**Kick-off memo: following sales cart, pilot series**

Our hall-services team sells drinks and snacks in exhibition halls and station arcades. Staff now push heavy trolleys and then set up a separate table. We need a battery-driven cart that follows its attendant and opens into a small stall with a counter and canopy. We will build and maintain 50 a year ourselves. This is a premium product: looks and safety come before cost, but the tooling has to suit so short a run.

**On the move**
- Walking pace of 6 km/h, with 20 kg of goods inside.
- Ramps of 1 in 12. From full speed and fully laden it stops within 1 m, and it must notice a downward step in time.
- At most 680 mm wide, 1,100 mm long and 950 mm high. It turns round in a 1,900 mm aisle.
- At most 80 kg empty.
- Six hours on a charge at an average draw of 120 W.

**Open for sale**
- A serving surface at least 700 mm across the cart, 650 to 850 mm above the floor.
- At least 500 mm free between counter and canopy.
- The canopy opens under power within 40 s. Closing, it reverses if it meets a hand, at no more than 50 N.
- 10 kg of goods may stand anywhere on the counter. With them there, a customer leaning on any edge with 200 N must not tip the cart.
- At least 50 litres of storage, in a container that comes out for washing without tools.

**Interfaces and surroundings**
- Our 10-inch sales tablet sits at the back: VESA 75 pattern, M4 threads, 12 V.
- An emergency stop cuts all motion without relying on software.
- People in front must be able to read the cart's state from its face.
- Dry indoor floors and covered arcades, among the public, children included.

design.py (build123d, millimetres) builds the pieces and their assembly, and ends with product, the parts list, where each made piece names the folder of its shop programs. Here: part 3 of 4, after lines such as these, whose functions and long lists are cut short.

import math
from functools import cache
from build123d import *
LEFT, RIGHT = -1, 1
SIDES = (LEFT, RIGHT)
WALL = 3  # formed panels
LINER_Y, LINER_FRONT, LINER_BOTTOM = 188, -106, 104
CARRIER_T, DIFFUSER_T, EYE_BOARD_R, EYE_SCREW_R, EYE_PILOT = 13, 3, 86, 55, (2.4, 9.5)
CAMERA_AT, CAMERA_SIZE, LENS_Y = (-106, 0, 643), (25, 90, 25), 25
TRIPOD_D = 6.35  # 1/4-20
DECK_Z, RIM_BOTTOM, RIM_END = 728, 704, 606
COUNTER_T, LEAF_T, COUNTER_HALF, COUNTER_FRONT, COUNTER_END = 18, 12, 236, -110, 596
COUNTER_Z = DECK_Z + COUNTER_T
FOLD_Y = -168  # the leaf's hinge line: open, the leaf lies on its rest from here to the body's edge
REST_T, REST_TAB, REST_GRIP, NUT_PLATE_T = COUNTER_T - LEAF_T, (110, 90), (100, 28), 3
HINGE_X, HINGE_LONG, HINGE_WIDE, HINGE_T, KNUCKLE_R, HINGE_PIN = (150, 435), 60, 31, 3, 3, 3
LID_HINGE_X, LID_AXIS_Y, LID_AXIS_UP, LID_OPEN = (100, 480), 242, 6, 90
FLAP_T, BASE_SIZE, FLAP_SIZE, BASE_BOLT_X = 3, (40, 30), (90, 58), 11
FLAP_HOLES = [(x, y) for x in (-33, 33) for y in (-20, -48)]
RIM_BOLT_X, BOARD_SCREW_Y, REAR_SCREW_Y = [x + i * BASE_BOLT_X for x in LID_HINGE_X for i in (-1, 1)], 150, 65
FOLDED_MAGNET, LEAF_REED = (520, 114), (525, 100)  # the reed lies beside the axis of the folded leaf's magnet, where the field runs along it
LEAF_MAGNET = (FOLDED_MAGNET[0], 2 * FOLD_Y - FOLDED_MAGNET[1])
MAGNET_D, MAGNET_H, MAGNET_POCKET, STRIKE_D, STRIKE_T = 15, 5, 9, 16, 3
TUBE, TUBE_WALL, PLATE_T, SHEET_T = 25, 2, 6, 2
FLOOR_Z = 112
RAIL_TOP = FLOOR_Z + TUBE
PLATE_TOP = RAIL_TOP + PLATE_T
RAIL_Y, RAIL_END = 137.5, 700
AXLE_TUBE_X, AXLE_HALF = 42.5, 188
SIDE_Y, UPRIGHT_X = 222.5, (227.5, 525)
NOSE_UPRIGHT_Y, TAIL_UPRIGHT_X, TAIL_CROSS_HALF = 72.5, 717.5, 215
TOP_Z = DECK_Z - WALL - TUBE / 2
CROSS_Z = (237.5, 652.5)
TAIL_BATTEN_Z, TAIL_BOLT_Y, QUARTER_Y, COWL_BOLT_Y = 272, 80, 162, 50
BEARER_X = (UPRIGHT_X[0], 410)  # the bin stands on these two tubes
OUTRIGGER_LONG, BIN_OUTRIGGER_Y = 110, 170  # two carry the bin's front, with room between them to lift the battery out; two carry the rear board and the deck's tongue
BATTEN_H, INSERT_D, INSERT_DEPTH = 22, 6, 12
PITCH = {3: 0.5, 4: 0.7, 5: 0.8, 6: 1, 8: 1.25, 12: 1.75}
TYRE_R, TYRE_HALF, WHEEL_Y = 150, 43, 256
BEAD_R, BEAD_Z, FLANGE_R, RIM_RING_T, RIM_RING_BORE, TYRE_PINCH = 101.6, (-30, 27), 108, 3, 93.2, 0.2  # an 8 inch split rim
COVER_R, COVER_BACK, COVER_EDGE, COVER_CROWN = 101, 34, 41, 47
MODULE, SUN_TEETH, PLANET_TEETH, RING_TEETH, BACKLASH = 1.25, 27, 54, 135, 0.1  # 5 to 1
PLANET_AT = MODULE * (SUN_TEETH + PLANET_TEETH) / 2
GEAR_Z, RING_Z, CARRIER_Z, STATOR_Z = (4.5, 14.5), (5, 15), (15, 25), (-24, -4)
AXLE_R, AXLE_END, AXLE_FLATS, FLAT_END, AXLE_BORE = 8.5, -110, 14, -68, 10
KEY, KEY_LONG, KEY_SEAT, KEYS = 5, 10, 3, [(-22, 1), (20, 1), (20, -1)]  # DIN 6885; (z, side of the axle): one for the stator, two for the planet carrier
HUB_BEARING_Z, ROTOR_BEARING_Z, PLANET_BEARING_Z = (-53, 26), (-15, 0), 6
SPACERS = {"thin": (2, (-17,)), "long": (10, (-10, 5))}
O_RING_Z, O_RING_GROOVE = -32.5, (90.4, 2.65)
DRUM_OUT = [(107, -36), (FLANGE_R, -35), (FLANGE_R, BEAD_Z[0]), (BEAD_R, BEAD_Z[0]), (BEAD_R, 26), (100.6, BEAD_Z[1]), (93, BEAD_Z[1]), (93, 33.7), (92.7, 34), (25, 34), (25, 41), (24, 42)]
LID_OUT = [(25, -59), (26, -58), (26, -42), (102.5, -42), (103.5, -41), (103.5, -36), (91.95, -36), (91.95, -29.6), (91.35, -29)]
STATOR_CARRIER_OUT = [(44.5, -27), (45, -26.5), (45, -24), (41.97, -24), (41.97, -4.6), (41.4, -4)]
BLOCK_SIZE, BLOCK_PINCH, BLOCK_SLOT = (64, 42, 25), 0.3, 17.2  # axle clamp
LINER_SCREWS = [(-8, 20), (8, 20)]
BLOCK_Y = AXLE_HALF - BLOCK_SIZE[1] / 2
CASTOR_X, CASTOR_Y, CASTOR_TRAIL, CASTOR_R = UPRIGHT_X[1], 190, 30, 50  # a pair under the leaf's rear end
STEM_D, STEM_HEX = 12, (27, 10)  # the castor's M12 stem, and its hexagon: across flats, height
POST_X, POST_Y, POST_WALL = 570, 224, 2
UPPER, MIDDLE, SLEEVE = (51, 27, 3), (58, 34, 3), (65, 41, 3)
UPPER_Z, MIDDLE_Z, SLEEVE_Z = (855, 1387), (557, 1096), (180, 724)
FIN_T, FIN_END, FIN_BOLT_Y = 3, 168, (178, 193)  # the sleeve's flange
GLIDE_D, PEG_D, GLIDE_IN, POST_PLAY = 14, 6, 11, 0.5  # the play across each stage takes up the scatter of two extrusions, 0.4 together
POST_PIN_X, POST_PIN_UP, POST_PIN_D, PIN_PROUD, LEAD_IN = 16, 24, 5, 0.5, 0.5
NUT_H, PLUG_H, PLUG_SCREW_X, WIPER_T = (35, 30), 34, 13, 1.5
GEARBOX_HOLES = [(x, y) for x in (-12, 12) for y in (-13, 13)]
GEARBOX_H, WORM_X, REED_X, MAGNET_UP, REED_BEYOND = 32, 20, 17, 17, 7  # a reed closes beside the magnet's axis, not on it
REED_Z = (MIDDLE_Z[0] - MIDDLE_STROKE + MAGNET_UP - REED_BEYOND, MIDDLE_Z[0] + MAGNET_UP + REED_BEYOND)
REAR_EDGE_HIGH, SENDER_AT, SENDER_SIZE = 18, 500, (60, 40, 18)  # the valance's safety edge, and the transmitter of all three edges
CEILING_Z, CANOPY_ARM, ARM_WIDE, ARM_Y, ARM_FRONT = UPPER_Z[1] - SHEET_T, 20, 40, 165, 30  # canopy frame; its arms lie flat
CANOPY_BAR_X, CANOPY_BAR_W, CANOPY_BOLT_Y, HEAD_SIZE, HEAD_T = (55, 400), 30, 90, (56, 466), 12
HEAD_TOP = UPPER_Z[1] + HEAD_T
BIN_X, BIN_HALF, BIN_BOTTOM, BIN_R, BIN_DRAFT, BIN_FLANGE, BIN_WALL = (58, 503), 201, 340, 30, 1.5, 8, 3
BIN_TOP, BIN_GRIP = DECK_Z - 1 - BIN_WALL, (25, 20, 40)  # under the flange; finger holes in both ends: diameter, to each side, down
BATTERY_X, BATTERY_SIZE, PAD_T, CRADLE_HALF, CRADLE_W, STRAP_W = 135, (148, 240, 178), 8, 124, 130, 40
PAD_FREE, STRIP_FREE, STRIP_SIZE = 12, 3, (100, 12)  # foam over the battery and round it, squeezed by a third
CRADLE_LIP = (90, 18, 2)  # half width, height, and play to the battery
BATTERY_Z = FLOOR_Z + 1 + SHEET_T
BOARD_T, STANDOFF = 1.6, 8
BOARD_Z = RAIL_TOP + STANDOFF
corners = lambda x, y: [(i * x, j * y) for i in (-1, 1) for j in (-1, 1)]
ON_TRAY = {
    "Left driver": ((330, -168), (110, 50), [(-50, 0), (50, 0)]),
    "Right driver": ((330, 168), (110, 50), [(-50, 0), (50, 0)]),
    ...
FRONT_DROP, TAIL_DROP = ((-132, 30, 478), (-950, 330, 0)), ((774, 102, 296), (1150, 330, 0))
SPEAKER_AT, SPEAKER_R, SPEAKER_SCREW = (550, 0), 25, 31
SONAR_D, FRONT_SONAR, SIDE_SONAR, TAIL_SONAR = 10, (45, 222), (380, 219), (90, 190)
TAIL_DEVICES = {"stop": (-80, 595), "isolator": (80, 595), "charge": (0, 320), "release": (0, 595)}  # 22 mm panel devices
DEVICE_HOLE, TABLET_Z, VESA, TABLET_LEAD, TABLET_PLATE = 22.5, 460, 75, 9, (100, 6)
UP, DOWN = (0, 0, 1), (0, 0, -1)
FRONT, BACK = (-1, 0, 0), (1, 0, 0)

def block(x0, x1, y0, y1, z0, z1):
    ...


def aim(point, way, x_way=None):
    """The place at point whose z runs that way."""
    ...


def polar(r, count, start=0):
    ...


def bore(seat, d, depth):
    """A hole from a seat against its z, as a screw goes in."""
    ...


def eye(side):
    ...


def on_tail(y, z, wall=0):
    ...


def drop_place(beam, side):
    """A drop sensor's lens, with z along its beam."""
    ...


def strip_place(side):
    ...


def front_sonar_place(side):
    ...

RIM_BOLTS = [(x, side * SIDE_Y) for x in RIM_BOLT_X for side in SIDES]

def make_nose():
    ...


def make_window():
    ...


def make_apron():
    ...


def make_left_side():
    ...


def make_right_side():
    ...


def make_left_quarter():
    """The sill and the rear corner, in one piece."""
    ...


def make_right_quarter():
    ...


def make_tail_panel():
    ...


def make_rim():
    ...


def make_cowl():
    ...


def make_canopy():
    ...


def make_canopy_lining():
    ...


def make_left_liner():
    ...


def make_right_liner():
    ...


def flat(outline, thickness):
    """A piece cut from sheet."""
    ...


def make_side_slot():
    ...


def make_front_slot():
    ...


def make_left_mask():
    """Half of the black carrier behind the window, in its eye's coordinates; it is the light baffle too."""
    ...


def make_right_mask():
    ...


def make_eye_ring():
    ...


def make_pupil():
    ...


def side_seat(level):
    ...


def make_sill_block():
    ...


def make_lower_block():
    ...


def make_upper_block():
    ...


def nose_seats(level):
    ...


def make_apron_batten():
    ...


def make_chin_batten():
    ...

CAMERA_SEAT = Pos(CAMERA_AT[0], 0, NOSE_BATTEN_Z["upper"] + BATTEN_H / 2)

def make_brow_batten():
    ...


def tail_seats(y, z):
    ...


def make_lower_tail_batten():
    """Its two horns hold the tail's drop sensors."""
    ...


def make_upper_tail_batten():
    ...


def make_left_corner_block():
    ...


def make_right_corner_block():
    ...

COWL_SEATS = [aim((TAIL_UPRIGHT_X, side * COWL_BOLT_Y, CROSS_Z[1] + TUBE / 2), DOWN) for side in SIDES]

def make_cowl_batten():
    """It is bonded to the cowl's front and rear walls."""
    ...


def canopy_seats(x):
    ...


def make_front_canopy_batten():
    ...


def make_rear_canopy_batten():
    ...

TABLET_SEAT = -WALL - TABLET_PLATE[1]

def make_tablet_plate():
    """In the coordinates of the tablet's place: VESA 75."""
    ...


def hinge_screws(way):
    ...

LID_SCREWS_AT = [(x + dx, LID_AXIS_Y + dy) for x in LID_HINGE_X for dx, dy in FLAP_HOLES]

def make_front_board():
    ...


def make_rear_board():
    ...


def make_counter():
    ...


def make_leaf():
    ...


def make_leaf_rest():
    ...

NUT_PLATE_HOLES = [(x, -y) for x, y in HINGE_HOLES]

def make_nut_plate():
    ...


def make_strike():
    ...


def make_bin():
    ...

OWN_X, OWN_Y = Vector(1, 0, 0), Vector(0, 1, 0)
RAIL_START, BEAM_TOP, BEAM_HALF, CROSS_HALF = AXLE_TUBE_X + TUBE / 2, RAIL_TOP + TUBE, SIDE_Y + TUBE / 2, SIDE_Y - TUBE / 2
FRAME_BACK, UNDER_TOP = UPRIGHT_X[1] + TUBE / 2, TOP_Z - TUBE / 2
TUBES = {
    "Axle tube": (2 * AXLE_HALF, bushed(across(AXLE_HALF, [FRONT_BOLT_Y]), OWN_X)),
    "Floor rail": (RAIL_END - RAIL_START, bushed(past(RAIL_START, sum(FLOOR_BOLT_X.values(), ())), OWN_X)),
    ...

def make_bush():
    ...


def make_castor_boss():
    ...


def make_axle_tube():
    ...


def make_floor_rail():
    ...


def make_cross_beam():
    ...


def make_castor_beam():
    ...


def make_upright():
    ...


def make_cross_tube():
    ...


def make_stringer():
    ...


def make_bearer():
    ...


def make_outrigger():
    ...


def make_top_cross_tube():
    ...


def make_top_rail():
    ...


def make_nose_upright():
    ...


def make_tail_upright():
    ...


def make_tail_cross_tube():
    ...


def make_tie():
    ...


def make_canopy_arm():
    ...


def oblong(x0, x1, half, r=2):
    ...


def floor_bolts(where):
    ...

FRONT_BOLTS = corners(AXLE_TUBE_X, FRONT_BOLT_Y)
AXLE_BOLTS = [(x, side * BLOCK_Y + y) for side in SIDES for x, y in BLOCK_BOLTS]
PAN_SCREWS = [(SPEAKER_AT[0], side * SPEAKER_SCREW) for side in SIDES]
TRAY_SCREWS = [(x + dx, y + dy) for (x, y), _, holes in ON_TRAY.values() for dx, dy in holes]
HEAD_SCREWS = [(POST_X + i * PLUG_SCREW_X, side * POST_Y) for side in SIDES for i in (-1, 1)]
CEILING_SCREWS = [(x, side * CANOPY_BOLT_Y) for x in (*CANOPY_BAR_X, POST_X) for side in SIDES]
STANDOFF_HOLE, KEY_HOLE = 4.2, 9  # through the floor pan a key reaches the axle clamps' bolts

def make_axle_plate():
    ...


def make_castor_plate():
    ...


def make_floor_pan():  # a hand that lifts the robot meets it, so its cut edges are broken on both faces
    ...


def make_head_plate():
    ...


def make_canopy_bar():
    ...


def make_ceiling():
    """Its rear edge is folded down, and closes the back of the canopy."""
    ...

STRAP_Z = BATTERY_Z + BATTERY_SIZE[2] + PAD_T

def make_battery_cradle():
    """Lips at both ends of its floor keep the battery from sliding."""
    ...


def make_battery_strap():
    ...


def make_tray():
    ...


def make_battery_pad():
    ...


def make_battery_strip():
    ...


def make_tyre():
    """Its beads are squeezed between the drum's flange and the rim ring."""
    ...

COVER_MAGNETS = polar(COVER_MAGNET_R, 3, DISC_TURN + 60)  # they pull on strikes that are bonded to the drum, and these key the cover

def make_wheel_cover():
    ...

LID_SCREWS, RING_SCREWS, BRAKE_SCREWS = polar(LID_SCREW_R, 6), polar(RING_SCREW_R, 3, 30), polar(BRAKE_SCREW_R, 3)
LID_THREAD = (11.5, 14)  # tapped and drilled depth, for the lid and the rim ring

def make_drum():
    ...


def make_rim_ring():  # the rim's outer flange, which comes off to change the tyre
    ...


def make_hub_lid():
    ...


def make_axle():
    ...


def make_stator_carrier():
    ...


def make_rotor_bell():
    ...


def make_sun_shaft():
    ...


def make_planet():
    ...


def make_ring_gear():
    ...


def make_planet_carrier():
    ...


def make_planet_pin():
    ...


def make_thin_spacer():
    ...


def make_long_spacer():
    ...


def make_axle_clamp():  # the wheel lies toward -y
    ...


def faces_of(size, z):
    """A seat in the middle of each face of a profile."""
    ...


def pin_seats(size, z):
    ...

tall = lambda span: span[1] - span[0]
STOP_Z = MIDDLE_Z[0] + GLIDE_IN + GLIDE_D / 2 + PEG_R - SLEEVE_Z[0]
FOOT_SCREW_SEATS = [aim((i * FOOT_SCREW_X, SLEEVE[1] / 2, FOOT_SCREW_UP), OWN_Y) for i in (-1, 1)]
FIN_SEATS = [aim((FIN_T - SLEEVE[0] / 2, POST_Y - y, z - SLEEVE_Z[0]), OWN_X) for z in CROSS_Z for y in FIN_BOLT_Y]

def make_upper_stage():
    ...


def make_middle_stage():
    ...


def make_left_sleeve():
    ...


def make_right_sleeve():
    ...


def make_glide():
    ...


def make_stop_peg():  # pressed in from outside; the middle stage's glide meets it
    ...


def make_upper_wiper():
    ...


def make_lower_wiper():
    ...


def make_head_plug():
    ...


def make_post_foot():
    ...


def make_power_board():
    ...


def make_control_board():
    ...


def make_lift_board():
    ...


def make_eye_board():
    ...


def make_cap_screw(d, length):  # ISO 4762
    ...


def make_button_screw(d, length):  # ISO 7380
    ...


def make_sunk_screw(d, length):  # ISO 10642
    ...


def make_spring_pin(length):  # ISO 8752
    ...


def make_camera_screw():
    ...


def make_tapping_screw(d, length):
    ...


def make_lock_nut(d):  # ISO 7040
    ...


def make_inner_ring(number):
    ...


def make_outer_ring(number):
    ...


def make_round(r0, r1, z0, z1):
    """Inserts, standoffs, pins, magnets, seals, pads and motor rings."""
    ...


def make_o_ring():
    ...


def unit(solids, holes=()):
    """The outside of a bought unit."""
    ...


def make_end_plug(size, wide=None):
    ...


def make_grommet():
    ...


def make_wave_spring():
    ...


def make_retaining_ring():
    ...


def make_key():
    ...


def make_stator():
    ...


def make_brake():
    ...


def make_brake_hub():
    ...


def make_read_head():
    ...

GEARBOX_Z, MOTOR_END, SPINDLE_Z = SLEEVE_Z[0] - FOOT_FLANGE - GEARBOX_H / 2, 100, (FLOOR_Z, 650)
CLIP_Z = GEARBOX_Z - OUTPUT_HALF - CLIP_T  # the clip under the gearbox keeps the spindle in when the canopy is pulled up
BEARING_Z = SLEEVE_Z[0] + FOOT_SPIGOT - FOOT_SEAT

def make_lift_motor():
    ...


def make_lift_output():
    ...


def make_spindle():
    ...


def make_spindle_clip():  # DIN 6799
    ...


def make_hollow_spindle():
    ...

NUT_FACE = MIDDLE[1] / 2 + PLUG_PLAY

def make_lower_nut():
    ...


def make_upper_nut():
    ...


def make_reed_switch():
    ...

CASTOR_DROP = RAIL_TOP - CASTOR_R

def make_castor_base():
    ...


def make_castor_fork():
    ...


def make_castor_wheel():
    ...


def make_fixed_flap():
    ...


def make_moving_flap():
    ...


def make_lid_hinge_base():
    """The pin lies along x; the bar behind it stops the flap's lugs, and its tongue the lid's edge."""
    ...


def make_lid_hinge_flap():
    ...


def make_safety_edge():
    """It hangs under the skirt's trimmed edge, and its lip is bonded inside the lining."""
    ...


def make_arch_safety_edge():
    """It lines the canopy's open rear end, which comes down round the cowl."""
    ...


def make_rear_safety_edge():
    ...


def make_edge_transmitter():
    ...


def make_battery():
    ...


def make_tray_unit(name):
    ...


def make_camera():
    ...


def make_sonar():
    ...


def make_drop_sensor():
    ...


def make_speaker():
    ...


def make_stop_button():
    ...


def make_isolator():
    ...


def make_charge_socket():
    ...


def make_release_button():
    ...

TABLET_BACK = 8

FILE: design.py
@cache
def make_tablet():
    posts = corners(VESA / 2, VESA / 2)
    case = flat(oblong(-82, 82, 122, 10), 10).moved(Pos(0, 0, TABLET_BACK))
    return unit([case, *[bore(Pos(x, y, TABLET_BACK), 10, TABLET_BACK + 0.3) for x, y in posts]], [block(-70, 70, -110, 110, TABLET_BACK + 9.5, 30), *[bore(aim((x, y, -0.3), DOWN), 4, 10) for x, y in posts]])


# ---- Places
FLIP = Rot(180, 0, 0)
facing_in = lambda side: Rot(0, 0, 0 if side == LEFT else 180)
HUBS = [aim((0, side * WHEEL_Y, TYRE_R), (0, side, 0), UP) for side in SIDES]
POSTS = [Pos(POST_X, side * POST_Y) * facing_in(side) for side in SIDES]
SHAFTS = [Pos(POST_X, side * POST_Y) for side in SIDES]
GEARBOXES = [shaft * Pos(0, 0, GEARBOX_Z) * turn for shaft, turn in zip(SHAFTS, (Location(), FLIP))]
SLEEVES = [shaft * Pos(0, 0, SLEEVE_Z[0]) for shaft in SHAFTS]
EYES = [eye(side) for side in SIDES]
PLANETS = polar(PLANET_AT, 3)
HINGES = [Pos(x, FOLD_Y, COUNTER_Z) for x in HINGE_X]
LID_HINGES = [Pos(x, LID_AXIS_Y, DECK_Z + LID_AXIS_UP) for x in LID_HINGE_X]
DROPS = [drop_place(beam, side) for beam in (FRONT_DROP, TAIL_DROP) for side in SIDES]
in_hubs = lambda *places: [hub * place for hub in HUBS for place in places or [Location()]]
in_posts = lambda z, places=(Location(),): [post * Pos(0, 0, z) * place for post in POSTS for place in places]
level = lambda z, points=((0, 0),), turn=Location(): [Pos(x, y, z) * turn for x, y in points]
lifted = lambda places, z: [place * Pos(0, 0, z) for place in places]
lengthways = lambda x, y, z: [aim((x, side * y, z), BACK, UP) for side in SIDES]
crossways = lambda half, spots: [aim((x, -half, z), OWN_Y, UP) for x, z in spots]
upward = lambda x, y, z: [Pos(x, side * y, z) for side in SIDES]
mirror_seat = lambda seat: aim(Vector(seat.position.X, -seat.position.Y, seat.position.Z), Vector(seat.z_axis.direction.X, -seat.z_axis.direction.Y, seat.z_axis.direction.Z))

CASTORS = upward(CASTOR_X, CASTOR_Y, RAIL_TOP)

CASTOR_AXLES = [castor * aim((CASTOR_TRAIL, 0, -CASTOR_DROP), OWN_Y) for castor in CASTORS]
SIDE_BLOCKS = [Pos(x, 0, 0) * facing_in(side) * Pos(-UPRIGHT_X[0], 0, 0) for side in SIDES for x in UPRIGHT_X]
# Seats of the inserts, by the block or batten that holds them
SEATS = {
    "Sill block": [place * side_seat("sill") for place in SIDE_BLOCKS],
    "Lower block": [place * side_seat("lower") for place in SIDE_BLOCKS],
    "Upper block": [place * side_seat("upper") for place in SIDE_BLOCKS],
    "Apron batten": nose_seats("apron"), "Chin batten": nose_seats("lower"), "Brow batten": nose_seats("upper"),
    "Lower tail batten": tail_seats(RAIL_Y, TAIL_BATTEN_Z), "Upper tail batten": tail_seats(TAIL_BOLT_Y, CROSS_Z[1]),
    "Left corner block": tail_seats(QUARTER_Y, CROSS_Z[1])[:1], "Right corner block": tail_seats(QUARTER_Y, CROSS_Z[1])[1:],
    "Cowl batten": COWL_SEATS, "Front canopy batten": canopy_seats(CANOPY_BAR_X[0]), "Rear canopy batten": canopy_seats(CANOPY_BAR_X[1]),
}
INSERTS = [seat for seats in SEATS.values() for seat in seats]
PANEL_SEATS, CANOPY_SEATS = INSERTS[:-4], INSERTS[-4:]
BOARD_SEATS = [place * FLIP for place in upward(-AXLE_TUBE_X, BOARD_SCREW_Y, DECK_Z - WALL)]
OUTRIGGERS = [*[aim((BEARER_X[0] - TUBE / 2, side * BIN_OUTRIGGER_Y, BIN_BOTTOM - TUBE / 2), FRONT, UP) for side in SIDES], *lengthways(FRAME_BACK, REAR_SCREW_Y, TOP_Z)]
FIN_PLACES = [SLEEVES[0] * seat for seat in FIN_SEATS]
FIN_PLACES += [mirror_seat(seat) for seat in FIN_PLACES]
FLOOR_BOLTS = [(x, y, RAIL_TOP + t) for where, t in (("battery", 2 * SHEET_T), ("tray", SHEET_T), ("castor", PLATE_T)) for x, y in floor_bolts(where)] + [(x, y, PLATE_TOP) for x, y in FRONT_BOLTS]
BUSHES = [*level(RAIL_TOP, [p[:2] for p in FLOOR_BOLTS]), *lifted(FIN_PLACES, -FIN_T), *level(DECK_Z - WALL, RIM_BOLTS)]
FRAME_PLUGS = [*lengthways(RAIL_END, RAIL_Y, FLOOR_Z + TUBE / 2), *[aim((TAIL_UPRIGHT_X, side * TAIL_CROSS_HALF, CROSS_Z[1]), (0, side, 0), UP) for side in SIDES], *lifted(OUTRIGGERS, OUTRIGGER_LONG)]
ARMS = lengthways(ARM_FRONT, ARM_Y, HEAD_TOP + CANOPY_ARM / 2)
STRIPS = [aim((BATTERY_X + i * (BATTERY_SIZE[0] / 2 + CRADLE_LIP[2]), j * (CRADLE_HALF - SHEET_T), BATTERY_Z + 10), (-i, -j, 0), UP) for i, j in ((-1, 0), (1, 0), (0, -1), (0, 1))]
ARM_PLUGS = [*lifted(ARMS, TUBES["Canopy arm"][0]), *[arm * FLIP for arm in ARMS]]
# Glides of one post: inside the top of the outer tube, and outside the foot of the inner one
inside = lambda seats: lifted(seats, -POST_WALL)
outside = lambda seats: [seat * FLIP for seat in seats]
GLIDES = {
    "Upper stage": [Pos(0, 0, UPPER_Z[0]) * seat for seat in outside(faces_of(UPPER, GLIDE_IN))],
    "Middle stage": [Pos(0, 0, MIDDLE_Z[0]) * seat for seat in (*inside(faces_of(MIDDLE, tall(MIDDLE_Z) - GLIDE_IN)), *outside(faces_of(MIDDLE, GLIDE_IN)))],
    "sleeve": [Pos(0, 0, SLEEVE_Z[0]) * seat for seat in inside(faces_of(SLEEVE, tall(SLEEVE_Z) - GLIDE_IN))],
}
GLIDE_PLACES = in_posts(0, [seat for seats in GLIDES.values() for seat in seats])
UPPER_PINS = in_posts(0, lifted([seat for z in (UPPER_Z[0] + POST_PIN_UP, UPPER_Z[1] - POST_PIN_UP) for seat in pin_seats(UPPER, z)], PIN_PROUD))
MIDDLE_PINS = in_posts(0, lifted(pin_seats(MIDDLE, MIDDLE_Z[0] + POST_PIN_UP), PIN_PROUD))
REEDS = [*[aim((POST_X + REED_X, side * (POST_Y - SLEEVE[1] / 2), z), (0, -side, 0), UP) for side in SIDES for z in REED_Z], aim((*LEAF_REED, DECK_Z - WALL), UP, OWN_Y)]
SONARS = [*[front_sonar_place(side) for side in SIDES], *[strip_place(side) * Pos(0, 0, WALL) for side in SIDES], *[on_tail(side * TAIL_SONAR[0], TAIL_SONAR[1]) for side in SIDES]]
DEVICES = {name: on_tail(*at) for name, at in TAIL_DEVICES.items()}
TABLET = on_tail(0, TABLET_Z)
on_tray = lambda name: Pos(*ON_TRAY[name][0], BOARD_Z)

if __name__ == "__main__":
    assembly = Compound(children=[
        *[p * make_axle_tube() for p in crossways(AXLE_HALF, [(i * AXLE_TUBE_X, FLOOR_Z + TUBE / 2) for i in (-1, 1)])],  # Axle tube
        Pos(0, 0, RAIL_TOP) * make_axle_plate(),  # Axle plate-1
        *[p * make_floor_rail() for p in lengthways(RAIL_START, RAIL_Y, FLOOR_Z + TUBE / 2)],  # Floor rail
        *[p * make_cross_beam() for p in crossways(BEAM_HALF, [(UPRIGHT_X[0], RAIL_TOP + TUBE / 2)])],  # Cross beam
        *[p * make_castor_beam() for p in crossways(BEAM_HALF, [(CASTOR_X, RAIL_TOP + TUBE / 2)])],  # Castor beam
        *[p * make_castor_boss() for p in lifted(CASTORS, TUBE)],  # Castor boss
        Pos(0, 0, RAIL_TOP) * make_castor_plate(),  # Castor plate-1
        *[Pos(x, side * SIDE_Y, BEAM_TOP) * facing_in(side) * make_upright() for side in SIDES for x in UPRIGHT_X],  # Upright
        *[p * make_cross_tube() for p in crossways(CROSS_HALF, [(UPRIGHT_X[1], z) for z in CROSS_Z])],  # Cross tube
        *[p * make_stringer() for p in lengthways(UPRIGHT_X[0] + TUBE / 2, SIDE_Y, BIN_BOTTOM - TUBE / 2)],  # Stringer
        *[p * make_bearer() for p in crossways(CROSS_HALF, [(x, BIN_BOTTOM - TUBE / 2) for x in BEARER_X])],  # Bearer
        *[aim((-RAIL_START, side * SIDE_Y, TOP_Z), BACK, (0, 0, -side)) * make_top_rail() for side in SIDES],  # Top rail
        *[p * make_top_cross_tube() for p in crossways(CROSS_HALF, [(-AXLE_TUBE_X, TOP_Z), (UPRIGHT_X[1], TOP_Z)])],  # Top cross tube
        *[p * make_outrigger() for p in OUTRIGGERS],  # Outrigger
        *[p * make_nose_upright() for p in upward(-AXLE_TUBE_X, NOSE_UPRIGHT_Y, PLATE_TOP)],  # Nose upright
        *[p * make_tail_upright() for p in upward(TAIL_UPRIGHT_X, RAIL_Y, PLATE_TOP)],  # Tail upright
        *[p * make_tail_cross_tube() for p in crossways(TAIL_CROSS_HALF, [(TAIL_UPRIGHT_X, CROSS_Z[1])])],  # Tail cross tube
        *[p * make_tie() for p in lengthways(FRAME_BACK, RAIL_Y, CROSS_Z[1])],  # Tie
        *[p * make_bush() for p in BUSHES],  # Bush
        *[p * make_end_plug(TUBE) for p in FRAME_PLUGS],  # Frame plug
        Pos(0, 0, FLOOR_Z - SHEET_T) * make_floor_pan(),  # Floor pan-1
        *[Pos(x, y, FLOOR_Z - SHEET_T) * FLIP * make_button_screw(5, 40) for x, y, _ in FLOOR_BOLTS],  # Floor bolt
        *[Pos(*p) * make_lock_nut(5) for p in FLOOR_BOLTS],  # Floor nut
        *[p * make_castor_base() for p in CASTORS],  # Castor base
        *[p * make_castor_fork() for p in CASTORS],  # Castor fork
        *[p * make_castor_wheel() for p in CASTOR_AXLES],  # Castor wheel
        *[Pos(0, side * BLOCK_Y, PLATE_TOP + BLOCK_PINCH) * facing_in(side) * make_axle_clamp() for side in SIDES],  # Axle clamp
        *[p * make_cap_screw(8, 25) for p in level(RAIL_TOP, AXLE_BOLTS, FLIP)],  # Clamp bolt
        make_left_liner(),  # Left liner-1
        make_right_liner(),  # Right liner-1
        *[aim((x, side * (LINER_Y + WALL), PLATE_TOP + BLOCK_PINCH + z), (0, side, 0)) * make_button_screw(4, 10) for side in SIDES for x, z in LINER_SCREWS],  # Liner screw
        *[p * make_axle() for p in HUBS],  # Axle
        *[p * make_key() for p in in_hubs(*[Rot(0, 0, 90 - 90 * side) * Pos(AXLE_R - KEY_SEAT, 0, z) for z, side in KEYS])],  # Key
        *[p * make_stator_carrier() for p in HUBS],  # Stator carrier
        *[p * make_stator() for p in HUBS],  # Stator
        *[p * make_round(60.6, 66, -22, -6) for p in HUBS],  # Magnet ring
        *[p * make_brake() for p in HUBS],  # Brake
        *[p * make_brake_hub() for p in HUBS],  # Brake hub
        *[p * make_cap_screw(3, 16) for p in in_hubs(*level(STATOR_CARRIER_OUT[0][1], BRAKE_SCREWS, FLIP))],  # Brake screw
        *[p * make_read_head() for p in HUBS],  # Read head
        *[p * make_round(24, 32, -38, -36) for p in HUBS],  # Encoder ring
        *[p * make_sun_shaft() for p in HUBS],  # Sun shaft
        *[p * make_rotor_bell() for p in HUBS],  # Rotor bell
        *[p * make_inner_ring(6803) for p in in_hubs(*[Pos(0, 0, z) for z in ROTOR_BEARING_Z])],  # Rotor bearing inner
        *[p * make_outer_ring(6803) for p in in_hubs(*[Pos(0, 0, z) for z in ROTOR_BEARING_Z])],  # Rotor bearing outer
        *[p * make_thin_spacer() for p in in_hubs(*[Pos(0, 0, z) for z in SPACERS["thin"][1]])],  # Thin spacer
        *[p * make_long_spacer() for p in in_hubs(*[Pos(0, 0, z) for z in SPACERS["long"][1]])],  # Long spacer
        *[p * make_planet_carrier() for p in lifted(HUBS, CARRIER_Z[0])],  # Planet carrier
        *[p * make_planet_pin() for p in in_hubs(*level(0, PLANETS))],  # Planet pin
        *[p * make_inner_ring(608) for p in in_hubs(*level(PLANET_BEARING_Z, PLANETS))],  # Planet bearing inner
        *[p * make_outer_ring(608) for p in in_hubs(*level(PLANET_BEARING_Z, PLANETS))],  # Planet bearing outer
        *[p * make_planet() for p in in_hubs(*level(0, PLANETS, Rot(0, 0, 180 / PLANET_TEETH)))],  # Planet
        *[p * make_ring_gear() for p in HUBS],  # Ring gear
        *[p * make_sunk_screw(3, 25) for p in in_hubs(*level(COVER_BACK, RING_SCREWS))],  # Ring screw
        *[p * make_retaining_ring() for p in HUBS],  # Retaining ring
        *[p * make_wave_spring() for p in HUBS],  # Wave spring
        *[p * make_drum() for p in HUBS],  # Drum
        *[p * make_hub_lid() for p in HUBS],  # Hub lid
        *[p * make_button_screw(4, 16) for p in in_hubs(*level(LID_OUT[2][1], LID_SCREWS, FLIP))],  # Lid screw
        *[p * make_o_ring() for p in lifted(HUBS, O_RING_Z)],  # Lid seal
        *[p * make_round(AXLE_R, 16, -59, -54) for p in HUBS],  # Shaft seal
        *[p * make_inner_ring(6203) for p in in_hubs(*[Pos(0, 0, z) for z in HUB_BEARING_Z])],  # Hub bearing inner
        *[p * make_outer_ring(6203) for p in in_hubs(*[Pos(0, 0, z) for z in HUB_BEARING_Z])],  # Hub bearing outer
        *[p * make_tyre() for p in HUBS],  # Tyre
        *[p * make_rim_ring() for p in lifted(HUBS, BEAD_Z[1])],  # Rim ring
        *[p * make_button_screw(4, 12) for p in in_hubs(*level(BEAD_Z[1] + RIM_RING_T, LID_SCREWS))],  # Rim screw
        *[p * make_wheel_cover() for p in HUBS],  # Wheel cover
        *[p * make_round(0, MAGNET_D / 2, 0, MAGNET_H) for p in in_hubs(*level(COVER_BACK + STRIKE_T, COVER_MAGNETS))],  # Cover magnet
        SLEEVES[0] * make_left_sleeve(),  # Left sleeve-1
        SLEEVES[1] * make_right_sleeve(),  # Right sleeve-1
        *[p * make_middle_stage() for p in in_posts(MIDDLE_Z[0])],  # Middle stage
        *[p * make_upper_stage() for p in in_posts(UPPER_Z[0])],  # Upper stage
        *[p * make_glide() for p in GLIDE_PLACES],  # Glide
        *[p * make_stop_peg() for p in in_posts(SLEEVE_Z[0], outside(faces_of(SLEEVE, STOP_Z)[3:]))],  # Stop peg
        *[p * make_lower_wiper() for p in in_posts(SLEEVE_Z[1])],  # Lower wiper
        *[p * make_upper_wiper() for p in in_posts(MIDDLE_Z[1])],  # Upper wiper
        *[p * make_spindle() for p in SHAFTS],  # Spindle
        *[p * make_hollow_spindle() for p in SHAFTS],  # Hollow spindle
        *[p * make_lower_nut() for p in in_posts(MIDDLE_Z[0])],  # Lower nut
        *[aim((POST_X + REED_X, side * (POST_Y - NUT_FACE), MIDDLE_Z[0] + MAGNET_UP), (0, side, 0)) * make_round(0, 3, 0, 3) for side in SIDES],  # Post magnet
        *[p * make_upper_nut() for p in in_posts(UPPER_Z[0])],  # Upper nut
        *[p * make_head_plug() for p in in_posts(UPPER_Z[1] - PLUG_H)],  # Head plug
        *[p * FLIP * make_spring_pin(UPPER[1] + 2 * PIN_PROUD) for p in UPPER_PINS],  # Upper pin
        *[p * FLIP * make_spring_pin(MIDDLE[1] + 2 * PIN_PROUD) for p in MIDDLE_PINS],  # Middle pin
        *[p * make_post_foot() for p in in_posts(SLEEVE_Z[0])],  # Post foot
        *[p * make_button_screw(4, 10) for p in in_posts(SLEEVE_Z[0], FOOT_SCREW_SEATS)],  # Foot screw
        *[p * make_inner_ring(608) for p in in_posts(BEARING_Z)],  # Spindle bearing inner
        *[p * make_outer_ring(608) for p in in_posts(BEARING_Z)],  # Spindle bearing outer
        *[p * make_lift_motor() for p in GEARBOXES],  # Lift motor
        *[p * make_lift_output() for p in GEARBOXES],  # Lift output
        *[p * make_spindle_clip() for p in lifted(SHAFTS, CLIP_Z)],  # Spindle clip
        *[p * make_cap_screw(4, 40) for p in in_posts(GEARBOX_Z - GEARBOX_H / 2, level(0, GEARBOX_HOLES, FLIP))],  # Gearbox screw
        *[p * FLIP * make_cap_screw(5, 35) for p in lifted(FIN_PLACES, -FIN_T - TUBE)],  # Post bolt
        *[p * make_lock_nut(5) for p in FIN_PLACES],  # Post nut
        *[p * make_reed_switch() for p in REEDS],  # Reed switch
        make_battery_cradle(),  # Battery cradle-1
        *[p * make_battery_strip() for p in STRIPS],  # Battery strip
        Pos(BATTERY_X, 0, BATTERY_Z) * make_battery(),  # Battery-1
        Pos(BATTERY_X, 0, STRAP_Z - PAD_FREE) * make_battery_pad(),  # Battery pad-1
        make_battery_strap(),  # Battery strap-1
        make_tray(),  # Tray-1
        *[p * make_round(1.5, STANDOFF_HOLE / 2, 0, STANDOFF) for p in level(RAIL_TOP, TRAY_SCREWS)],  # Standoff
        *[p * make_button_screw(3, 6) for p in level(BOARD_Z + BOARD_T, TRAY_SCREWS)],  # Board screw
        on_tray("Power board") * make_power_board(),  # Power board-1
        on_tray("Control board") * make_control_board(),  # Control board-1
        on_tray("Lift board") * make_lift_board(),  # Lift board-1
        *[on_tray(name) * make_tray_unit("Left driver") for name in ("Left driver", "Right driver")],  # Wheel driver
        on_tray("Computer") * make_tray_unit("Computer"),  # Computer-1
        on_tray("Contactor") * make_tray_unit("Contactor"),  # Contactor-1
        on_tray("Fuse holder") * make_tray_unit("Fuse holder"),  # Fuse holder-1
        on_tray("Charge fuse") * make_tray_unit("Charge fuse"),  # Charge fuse-1
        on_tray("Logic fuse") * make_tray_unit("Logic fuse"),  # Logic fuse-1
        on_tray("Edge receiver") * make_tray_unit("Edge receiver"),  # Edge receiver-1
        Pos(*SPEAKER_AT, FLOOR_Z) * make_speaker(),  # Speaker-1
        *[p * make_drop_sensor() for p in DROPS],  # Drop sensor
        *[p * make_button_screw(3, 10) for p in level(FLOOR_Z - SHEET_T, PAN_SCREWS, FLIP)],  # Pan screw
        *[p * make_lock_nut(3) for p in level(FLOOR_Z + 2, PAN_SCREWS)],  # Pan nut
        make_nose(),  # Nose-1
        make_window(),  # Window-1
        EYES[0] * make_left_mask(),  # Left mask-1
        EYES[1] * make_right_mask(),  # Right mask-1
        *[p * make_eye_ring() for p in lifted(EYES, -DIFFUSER_T)],  # Eye ring
        *[p * make_pupil() for p in lifted(EYES, -DIFFUSER_T)],  # Pupil
        *[p * make_eye_board() for p in lifted(EYES, -CARRIER_T - BOARD_T)],  # Eye board
        *[e * p * make_tapping_screw(2.9, 9.5) for e in EYES for p in level(-CARRIER_T - BOARD_T, polar(EYE_SCREW_R, 3), FLIP)],  # Eye screw
        Pos(*CAMERA_AT) * make_camera(),  # Camera-1
        CAMERA_SEAT * Pos(0, 0, -6.5) * make_camera_screw(),  # Camera screw-1
        make_apron(),  # Apron-1
        make_front_slot(),  # Front slot-1
        make_left_side(),  # Left side-1
        make_right_side(),  # Right side-1
        make_left_quarter(),  # Left quarter-1
        make_right_quarter(),  # Right quarter-1
        *[strip_place(side) * make_side_slot() for side in SIDES],  # Side slot
        *[p * make_sonar() for p in SONARS],  # Sonar
        make_tail_panel(),  # Tail panel-1
        DEVICES["stop"] * make_stop_button(),  # Stop button-1
        DEVICES["isolator"] * make_isolator(),  # Isolator-1
        DEVICES["charge"] * make_charge_socket(),  # Charge socket-1
        DEVICES["release"] * make_release_button(),  # Release button-1
        *[p * make_round(11, 14, -6, 0) for p in lifted(DEVICES.values(), -WALL - 0.1)],  # Ring nut
        TABLET * make_tablet_plate(),  # Tablet plate-1
        TABLET * make_grommet(),  # Grommet-1
        TABLET * make_tablet(),  # Tablet-1
        *[TABLET * p * make_button_screw(4, 16) for p in level(TABLET_SEAT, corners(VESA / 2, VESA / 2), FLIP)],  # Tablet screw
        *[p * make_sill_block() for p in SIDE_BLOCKS],  # Sill block
        *[p * make_lower_block() for p in SIDE_BLOCKS],  # Lower block
        *[p * make_upper_block() for p in SIDE_BLOCKS],  # Upper block
        make_apron_batten(),  # Apron batten-1
        make_chin_batten(),  # Chin batten-1
        make_brow_batten(),  # Brow batten-1
        make_lower_tail_batten(),  # Lower tail batten-1
        make_upper_tail_batten(),  # Upper tail batten-1
        make_left_corner_block(),  # Left corner block-1
        make_right_corner_block(),  # Right corner block-1
        make_cowl_batten(),  # Cowl batten-1
        make_front_canopy_batten(),  # Front canopy batten-1
        make_rear_canopy_batten(),  # Rear canopy batten-1
        *[p * make_round(2.5, INSERT_D / 2, -8, 0) for p in INSERTS],  # Insert
        *[p * make_cap_screw(5, 10) for p in lifted(PANEL_SEATS, TUBE_WALL)],  # Panel screw
        make_rim(),  # Rim-1
        *[p * make_lid_hinge_base() for p in LID_HINGES],  # Lid hinge base
        *[p * make_lid_hinge_flap() for p in LID_HINGES],  # Lid hinge flap
        *[Pos(x, y, DECK_Z + FLAP_T * (y > 0)) * make_button_screw(5, 40) for x, y in RIM_BOLTS],  # Rim bolt
        *[p * make_lock_nut(5) for p in level(UNDER_TOP, RIM_BOLTS, FLIP)],  # Rim nut
        make_cowl(),  # Cowl-1
        Pos(sum(BIN_X) / 2, 0, BIN_TOP) * make_bin(),  # Bin-1
        Pos(0, 0, COUNTER_Z) * make_front_board(),  # Front board-1
        *[p * make_tapping_screw(4.2, 16) for p in lifted(BOARD_SEATS, TUBE_WALL)],  # Front board screw
        Pos(0, 0, COUNTER_Z) * make_rear_board(),  # Rear board-1
        *[p * make_tapping_screw(4.2, 16) for p in level(DECK_Z - WALL - TUBE_WALL, [(POST_X, side * REAR_SCREW_Y) for side in SIDES], FLIP)],  # Rear board screw
        Pos(0, 0, COUNTER_Z) * make_counter(),  # Counter-1
        *[p * make_sunk_screw(3, 18) for p in level(COUNTER_Z, LID_SCREWS_AT)],  # Counter screw
        Pos(0, 0, DECK_Z) * make_leaf_rest(),  # Leaf rest-1
        *[p * make_strike() for p in in_hubs(*level(COVER_BACK, COVER_MAGNETS))],  # Strike
        Pos(0, 0, COUNTER_Z) * make_leaf(),  # Leaf-1
        Pos(*LEAF_MAGNET, COUNTER_Z - LEAF_T + MAGNET_POCKET - MAGNET_H) * make_round(0, MAGNET_D / 2, 0, MAGNET_H),  # Leaf magnet-1
        *[p * make_fixed_flap() for p in HINGES],  # Fixed flap
        *[p * make_moving_flap() for p in HINGES],  # Moving flap
        *[p * make_sunk_screw(3, 18) for p in level(COUNTER_Z, hinge_screws(1))],  # Rest screw
        *[p * make_sunk_screw(3, 12) for p in level(COUNTER_Z, hinge_screws(-1))],  # Leaf screw
        *[p * make_nut_plate() for p in lifted(HINGES, -LEAF_T)],  # Nut plate
        Pos(0, 0, UPPER_Z[1]) * make_head_plate(),  # Head plate-1
        *[p * make_button_screw(6, 25) for p in level(HEAD_TOP, HEAD_SCREWS)],  # Head screw
        *[p * make_canopy_arm() for p in ARMS],  # Canopy arm
        *[p * make_end_plug(CANOPY_ARM, ARM_WIDE) for p in ARM_PLUGS],  # Arm plug
        *[Pos(x, 0, UPPER_Z[1]) * make_canopy_bar() for x in CANOPY_BAR_X],  # Canopy bar
        make_canopy(),  # Canopy-1
        make_canopy_lining(),  # Canopy lining-1
        Pos(0, 0, CEILING_Z) * make_ceiling(),  # Ceiling-1

        make_safety_edge(),  # Safety edge-1
        make_arch_safety_edge(),  # Arch safety edge-1
        make_rear_safety_edge(),  # Rear safety edge-1
        Pos(SENDER_AT, 0, UPPER_Z[1]) * make_edge_transmitter(),  # Edge transmitter-1
        *[p * make_button_screw(5, 25) for p in lifted(CANOPY_SEATS, HEAD_T + SHEET_T)],  # Canopy screw
        *[p * make_button_screw(5, 10) for p in level(CEILING_Z, CEILING_SCREWS[-2:], FLIP)],  # Ceiling screw
    ])

    def named(piece, *numbers):
        """Copies by number; one number gives that many from the first."""
        return [f"{piece}-{n}" for n in (range(1, numbers[0] + 1) if len(numbers) == 1 else numbers)]

    def share(piece, k, each):
        """The copies of a piece that belong to the left (k = 0) or right (1) side."""
        return [f"{piece}-{k * each + n + 1}" for n in range(each)]

    def made(material, finish, *names):
        return {name: {"folder": name.lower().replace(" ", "_"), "material": material, "finish": finish} for name in names}

    def standard(size, *names):
        return {name: {"bought": size} for name in names}

    def bought(what, finish, material, more=None, **grams):
        return {name.replace("_", " "): {"bought": what, "finish": finish, "material": material, "grams": g, **(more or {})} for name, g in grams.items()}

    def tapped(d, pitch, spans, male=False):
        return {"threads": [{"male": male, "d": d, "pitch": pitch, "from": a, "to": b} for a, b in spans]}

    WHITE, DARK, BLACK, WOOD = "#e2e2de plastic", "#33373b plastic", "#0c0c0e plastic", "walnut"
    DEVICE_THREAD = tapped(22, 1, [((0, 0, -14), (0, 0, 0))], True)
    SPINDLE_SET = "two-stage telescopic lead screw Tr12x3 and Tr18x2, self-locking, keyed together, with a hexagon end, acetal nuts and thrust bearing"
    HUB_MOTOR = "frameless brushless outer-rotor motor 24 V 250 W, 2.2 N m rated, 5.5 N m peak, with three Hall sensors"
    HUB_BRAKE = "spring-applied brake 24 V 8 W, 4 N m"
    ENCODER = "magnetic ring encoder 12 bit, 5 V"
    LIFT_MOTOR = "DC motor 24 V 30 W with two-start worm gear, 15 to 1, back-drivable, 240 rpm, 0.9 N m, with two Hall sensors"
    CASTOR = "swivel castor 100 mm, polyurethane, 80 kg, threaded stem M12 x 25 with pre-applied thread lock"
    HINGE = "flush torque hinge 60 x 62 x 3, 180 degrees, 1.5 N m"
    LID_HINGE = "one-way torque hinge 90 x 67, 7.5 N m against closing, with a stop at 90 degrees"
    SAFETY_EDGE = "pressure-sensitive safety edge with 8k2 end resistor, trips at 20 N, 5 mm of overtravel"
    pieces = {
        **made("ASA", WHITE, "Nose", "Apron", "Left side", "Right side", "Left quarter", "Right quarter", "Tail panel", "Canopy"),
        **made("ABS", DARK, "Rim"),
        **made("ABS", BLACK, "Cowl", "Side slot", "Ceiling"),
        **made("PC", "#020203 clear", "Window"),
        **made("acrylic", "#b8dcff plastic", "Eye ring", "Pupil"),
        **made("ASA", BLACK, "Left mask", "Right mask", "Left liner", "Right liner", "Front slot", "Tablet plate", *SEATS),
        **made("ASA", "#2a2b2e paint", "Wheel cover"),
        **made("HDPE", "#d8dadc plastic", "Bin"),
        **made("plywood", WOOD, "Front board", "Rear board", "Counter", "Leaf"),
        **made("aluminium 6061-T6", "dark grey paint", *TUBES, "Bush", "Castor boss", "Axle plate", "Castor plate", "Head plate", "Canopy bar"),
        **made("aluminium 5052-H32", "aluminium", "Tray"),
        **made("aluminium 5052-H32", "black paint", "Floor pan"),
        **made("mild steel S235", "zinc steel", "Battery cradle", "Battery strap", "Strike", "Axle clamp", "Nut plate"),
        **made("aluminium 6061-T6", "#1b1e21 anodised aluminium", "Left sleeve", "Right sleeve", "Middle stage", "Upper stage"),
        **made("aluminium 6061-T6", "aluminium", "Post foot", "Head plug", "Stator carrier", "Rotor bell"),
        **made("aluminium 6061-T6", "#1456d8 anodised aluminium", "Drum"),
        **made("aluminium 6061-T6", "#1b1e21 anodised aluminium", "Hub lid", "Rim ring", "Leaf rest"),
        **made("alloy steel 42CrMo4", "steel", "Axle", "Sun shaft"),
        **made("steel C45", "steel", "Ring gear", "Planet", "Planet carrier", "Planet pin", "Thin spacer", "Long spacer"),
        **made("acetal (POM)", DARK, "Glide", "Stop peg"),
        **made("rubber EPDM", "black rubber", "Upper wiper", "Lower wiper"),
        **made("felt", "#0c0c0e felt", "Canopy lining"),
        **made("foam", "black rubber", "Battery pad", "Battery strip"),
        **made("FR4", "green plastic", "Power board", "Control board", "Lift board", "Eye board"),
        **standard("ISO4762 M3x16", "Brake screw"), **standard("ISO10642 M3x25", "Ring screw"), **standard("ISO4762 M4x40", "Gearbox screw"), **standard("ISO4762 M5x10", "Panel screw"), **standard("ISO4762 M5x35", "Post bolt"),
        **standard("ISO4762 M8x25", "Clamp bolt"), **standard("ISO7380 M4x12", "Rim screw"),
        **{name: {"bought": size, "finish": "#6b4630 paint"} for name, size in (("Counter screw", "ISO10642 M3x18"), ("Rest screw", "ISO10642 M3x18"), ("Leaf screw", "ISO10642 M3x12"))},
        **standard("ISO7380 M3x6", "Board screw"), **standard("ISO7380 M3x10", "Pan screw"), **standard("ISO7380 M4x10", "Liner screw", "Foot screw"), **standard("ISO7380 M4x16", "Lid screw", "Tablet screw"),
        **standard("ISO7380 M5x10", "Ceiling screw"), **standard("ISO7380 M5x25", "Canopy screw"), **standard("ISO7380 M5x40", "Floor bolt", "Rim bolt"), **standard("ISO7380 M6x25", "Head screw"),
        **standard("ISO10511 M3", "Pan nut"), **standard("ISO7040 M5", "Floor nut", "Post nut", "Rim nut"),
        **standard("TAPPING 2.9x9.5", "Eye screw"), **standard("TAPPING 4.2x16", "Front board screw", "Rear board screw"),
        **standard("INSERT M5x8", "Insert"), **standard("STANDOFF M3x8", "Standoff"), **standard("DIN6799 6", "Spindle clip"),
        **standard("BEARING 6203", "Hub bearing inner", "Hub bearing outer"), **standard("BEARING 6803", "Rotor bearing inner", "Rotor bearing outer"),
        **standard("BEARING 608", "Planet bearing inner", "Planet bearing outer", "Spindle bearing inner", "Spindle bearing outer"),
        **standard("ORING 180x2", "Lid seal"), **standard("MAGNET 15x5", "Cover magnet", "Leaf magnet"), **standard("MAGNET 6x3", "Post magnet"),
        **bought("parallel key DIN 6885 B 5x5x10", "steel", "steel", Key=2),
        **bought("nested bearing preload wave spring 17.2 x 23, three turns of 0.25 with three waves, 1.75 high when free, 115 N at 1", "blackened steel", "spring steel", Wave_spring=1.1),
        **bought("single-turn internal retaining ring for a 184 bore, 1.55 thick", "blackened steel", "spring steel", {"flexible": True}, Retaining_ring=35),
        **bought("foam-filled tyre 300 x 85 for an 8 inch split rim", "black rubber", "rubber NR", Tyre=2000),
        **bought("spring pin ISO 8752 5x28", "blackened steel", "spring steel", Upper_pin=2.8), **bought("spring pin ISO 8752 5x35", "blackened steel", "spring steel", Middle_pin=3.5),
        **bought("ribbed end plug for square tube 25 x 2", BLACK, "HDPE", Frame_plug=3), **bought("ribbed end plug for tube 40 x 20 x 2", BLACK, "HDPE", Arm_plug=4),
        **bought("push-in grommet 5 x 9", "black rubber", "rubber EPDM", Grommet=1),
        **bought("rotary shaft lip seal 17x32x5", "black rubber", "rubber NBR", Shaft_seal=7),
        **bought(HUB_MOTOR, "copper", "steel", Stator=760), **bought(HUB_MOTOR, "steel", "steel", Magnet_ring=250),
        **bought(HUB_BRAKE, "blackened steel", "steel", tapped(3, 0.5, [((x, y, -17), (x, y, -9)) for x, y in BRAKE_SCREWS]), Brake=270), **bought(HUB_BRAKE, "steel", "steel", Brake_hub=20),
        **bought(ENCODER, BLACK, "PA6", Read_head=4, Encoder_ring=15),
        **bought(SPINDLE_SET, "steel", "steel", Spindle=340, Hollow_spindle=280), **bought(SPINDLE_SET, "#f0ead8 plastic", "acetal (POM)", Lower_nut=70, Upper_nut=28),
        **bought(LIFT_MOTOR, "zinc steel", "steel", Lift_motor=480, Lift_output=30),
        **bought(CASTOR, "zinc steel", "steel", tapped(STEM_D, PITCH[STEM_D], [((0, 0, 0), (0, 0, TUBE))], True), Castor_base=220),
        **bought(CASTOR, "black paint", "steel", Castor_fork=330), **bought(CASTOR, DARK, "PA6", Castor_wheel=260),
        **bought(HINGE, "#6b4630 paint", "stainless steel 304", Fixed_flap=46, Moving_flap=43),
        **bought(LID_HINGE, "blackened steel", "stainless steel 304", Lid_hinge_base=80),
        **bought(LID_HINGE, "blackened steel", "stainless steel 304", tapped(3, 0.5, [((x, y, FLAP_T - LID_AXIS_UP), (x, y, -LID_AXIS_UP)) for x, y in FLAP_HOLES]), Lid_hinge_flap=125),
        **bought(SAFETY_EDGE + ", 7 x 8", "#d4d4d0 plastic", "rubber EPDM", {"inside": "black rubber"}, Safety_edge=140),
        **bought(SAFETY_EDGE + ", 7 x 7", "black rubber", "rubber EPDM", Arch_safety_edge=25), **bought(SAFETY_EDGE + ", 7 x 18", "black rubber", "rubber EPDM", Rear_safety_edge=45),
        **bought("radio transmitter for three safety edges, ISO 13849 PL d, with its own cell", BLACK, "ABS", Edge_transmitter=50),
        **bought("radio receiver for safety edges 24 V, ISO 13849 PL d, with a relay contact that opens on a trip or a lost signal", BLACK, "ABS", Edge_receiver=45),
        **bought("lithium iron phosphate battery 25.6 V 30 Ah with protection board and thermistor", "#27476e plastic", "ABS", Battery=7200),
        **bought("brushless servo drive 24 V, 15 A rated, 30 A peak, CAN, with encoder input and safe torque off", "aluminium", "aluminium 6061-T6", Wheel_driver=190),
        **bought("embedded computer 12 V 15 W with heat sink and Wi-Fi", BLACK, "aluminium 6061-T6", Computer=300),
        **bought("DC contactor 24 V coil 2 W, 80 A", BLACK, "PA6", Contactor=160),
        **bought("fuse holder with 40 A MIDI fuse", "#b02a20 plastic", "PA6", Fuse_holder=45), **bought("fuse holder with 15 A blade fuse and ideal blocking diode", "#b02a20 plastic", "PA6", Charge_fuse=35),
        **bought("fuse holder with 5 A blade fuse", "#b02a20 plastic", "PA6", Logic_fuse=25),
        **bought("loudspeaker 50 mm, 8 ohm 3 W", BLACK, "steel", Speaker=55),
        **bought("time-of-flight distance sensor 5 V, 12 mm barrel, 4 degree beam, 100 to 4000 mm, 100 Hz, 3.3 V pulse output", BLACK, "ABS", Drop_sensor=8),
        **bought("ultrasonic distance sensor 5 V, 40 kHz, 10 mm", BLACK, "ABS", Sonar=5),
        **bought("reed switch 23 x 14 x 6, self-adhesive", BLACK, "ABS", Reed_switch=4),
        **bought("stereo depth camera, USB, 5 V 2 W", BLACK, "aluminium 6061-T6", tapped(TRIPOD_D, 1.27, [((0, 0, 12.5), (0, 0, 4.5))]), Camera=75),
        **bought("flanged button head screw 1/4-20 x 1 3/4", "blackened steel", "steel", tapped(TRIPOD_D, 1.27, [((0, 0, -44.5), (0, 0, -19))], True), Camera_screw=12),
        **bought("panel tablet 10 inch, 12 V 8 W, VESA 75", BLACK, "ABS", tapped(4, 0.7, [((x, y, -0.3), (x, y, 9.7)) for x, y in corners(VESA / 2, VESA / 2)]), Tablet=620),
        **bought("emergency stop switch 22 mm, two normally closed contacts, 24 V 3 A", "#c0281e plastic", "PA6", DEVICE_THREAD, Stop_button=45),
        **bought("battery isolator switch 22 mm, 48 V 50 A", BLACK, "PA6", DEVICE_THREAD, Isolator=70),
        **bought("charge socket 22 mm with spring flap, IP54, 29.2 V 10 A, with a pair of inhibit contacts that the charger's plug bridges", BLACK, "PA6", DEVICE_THREAD, Charge_socket=35),
        **bought("momentary push button 22 mm, two normally open contacts, 24 V 3 A", BLACK, "PA6", DEVICE_THREAD, Release_button=35),
        **bought("ring nut M22x1", BLACK, "PA6", tapped(22, 1, [((0, 0, -6), (0, 0, 0))]), Ring_nut=3),
    }
    for name, d, points, spans in (("Drum", 4, LID_SCREWS, [(DRUM_OUT[0][1], DRUM_OUT[0][1] + LID_THREAD[0]), (BEAD_Z[1], BEAD_Z[1] - LID_THREAD[0])]), ("Ring gear", 3, RING_SCREWS, [RING_Z[::-1]]),
                                   ("Leaf rest", 3, hinge_screws(1), [(REST_T, 0)]), ("Nut plate", 3, NUT_PLATE_HOLES, [(NUT_PLATE_T, 0)]), ("Castor boss", STEM_D, [(0, 0)], [(-TUBE, 0)])):
        pieces[name].update(tapped(d, PITCH[d], [((x, y, a), (x, y, b)) for x, y in points for a, b in spans]))

    joins, joints, couples, stops, order = [], [], [], [], []
    bodies = {"frame": ["Floor rail-1"], "canopy": []}

    def join(how, *pairs):
        """Each pair is two copies or lists of copies: one to many, or one to one."""
        for a, b in pairs:
            a, b = ([c] if isinstance(c, str) else c for c in (a, b))
            joins.extend([x, y, how] for x, y in zip(a * len(b) if len(a) == 1 else a, b * len(a) if len(b) == 1 else b))

    def put(copies, way=None, travel=0, **more):
        return {"put": [copies] if isinstance(copies, str) else list(copies), **({"from": list(way), "travel": travel} if way is not None else {}), **more}

    def each_along(copies, places, travel, sign=1):
        """Copies that each come in along their own z."""
        return [put(copy, [round(sign * v, 5) for v in place.z_axis.direction], travel) for copy, place in zip(copies, places)]

    def group(name, steps, way, travel):
        return [{"group": name, "steps": steps}, put("@" + name, way, travel)]

    # The frame: TIG welded in a jig
    rails, beams, uprights, top_rails = named("Floor rail", 2), ["Cross beam-1", "Castor beam-1"], named("Upright", 4), named("Top rail", 2)
    join("weld", ("Axle plate-1", named("Axle tube", 2)), ("Axle tube-2", rails), *[(beam, rails) for beam in beams], ("Castor plate-1", rails), (uprights, beams * 2),
         *[(cross, uprights[1::2]) for cross in named("Cross tube", 2)], (uprights, [top_rails[0]] * 2 + [top_rails[1]] * 2), *[(cross, top_rails) for cross in named("Top cross tube", 2)],
         *[(other, named("Nose upright", 2)) for other in ("Axle plate-1", "Top cross tube-1")], *[(other, named("Tail upright", 2)) for other in ("Castor plate-1", "Tail cross tube-1")],
         *[(other, named("Tie", 2)) for other in ("Cross tube-2", "Tail cross tube-1")],
         (named("Stringer", 1, 1, 2, 2), uprights), ("Bearer-1", uprights[::2]), ("Bearer-2", named("Stringer", 2)))
    bushes, plugs, outriggers = named("Bush", len(BUSHES)), named("Frame plug", len(FRAME_PLUGS)), named("Outrigger", len(OUTRIGGERS))
    join("weld", ("Bearer-1", outriggers[:2]), ("Top cross tube-2", outriggers[2:]), ("Castor beam-1", named("Castor boss", 2)))
    join("weld", (rails * 4 + named("Axle tube", 1, 1, 2, 2) + named("Cross tube", 1, 1, 2, 2) * 2 + top_rails * len(RIM_BOLT_X), bushes))
    join("press", ([*rails, *["Tail cross tube-1"] * 2, *outriggers], plugs))
    order += [put("Axle tube-2"), put(bushes[10:12], UP, 40), put(rails, BACK, 50), put(bushes[:8], UP, 40), put("Axle plate-1", UP, 50),
              *group("front tube", [put("Axle tube-1"), put(bushes[8:10], UP, 40)], DOWN, 50), put(beams, UP, 50), put(named("Castor boss", 2), UP, 40), put("Castor plate-1", UP, 50), put(uprights, UP, 50),
              put(named("Stringer", 2), UP, 400), put(named("Bearer", 2), UP, 400), put(named("Cross tube", 2), BACK, 50), put(bushes[12:20], BACK, 40), put(top_rails, UP, 50), put(bushes[20:], UP, 40), put(named("Nose upright", 2), UP, 50), put(named("Top cross tube", 2), UP, 50),
              put(named("Tail upright", 2), UP, 50), put("Tail cross tube-1", UP, 50), put(named("Tie", 2), UP, 120), put(outriggers[:2], FRONT, 50), put(outriggers[2:], BACK, 50), *each_along(plugs, FRAME_PLUGS, 30)]
    order += [put(named("Axle clamp", 2), UP, 60)]

    # The tray is fitted out on the bench
    standoffs = named("Standoff", len(TRAY_SCREWS))
    join("press", ("Tray-1", standoffs))
    order += group("electrics", [put("Tray-1"), put(standoffs, DOWN, 20), put(["Power board-1", "Control board-1", "Lift board-1", *named("Wheel driver", 2), "Computer-1", "Contactor-1", "Fuse holder-1", "Charge fuse-1", "Logic fuse-1", "Edge receiver-1"], UP, 40),
                                 put(named("Board screw", len(TRAY_SCREWS)), UP, 60)], (0, LEFT, 0), 480)
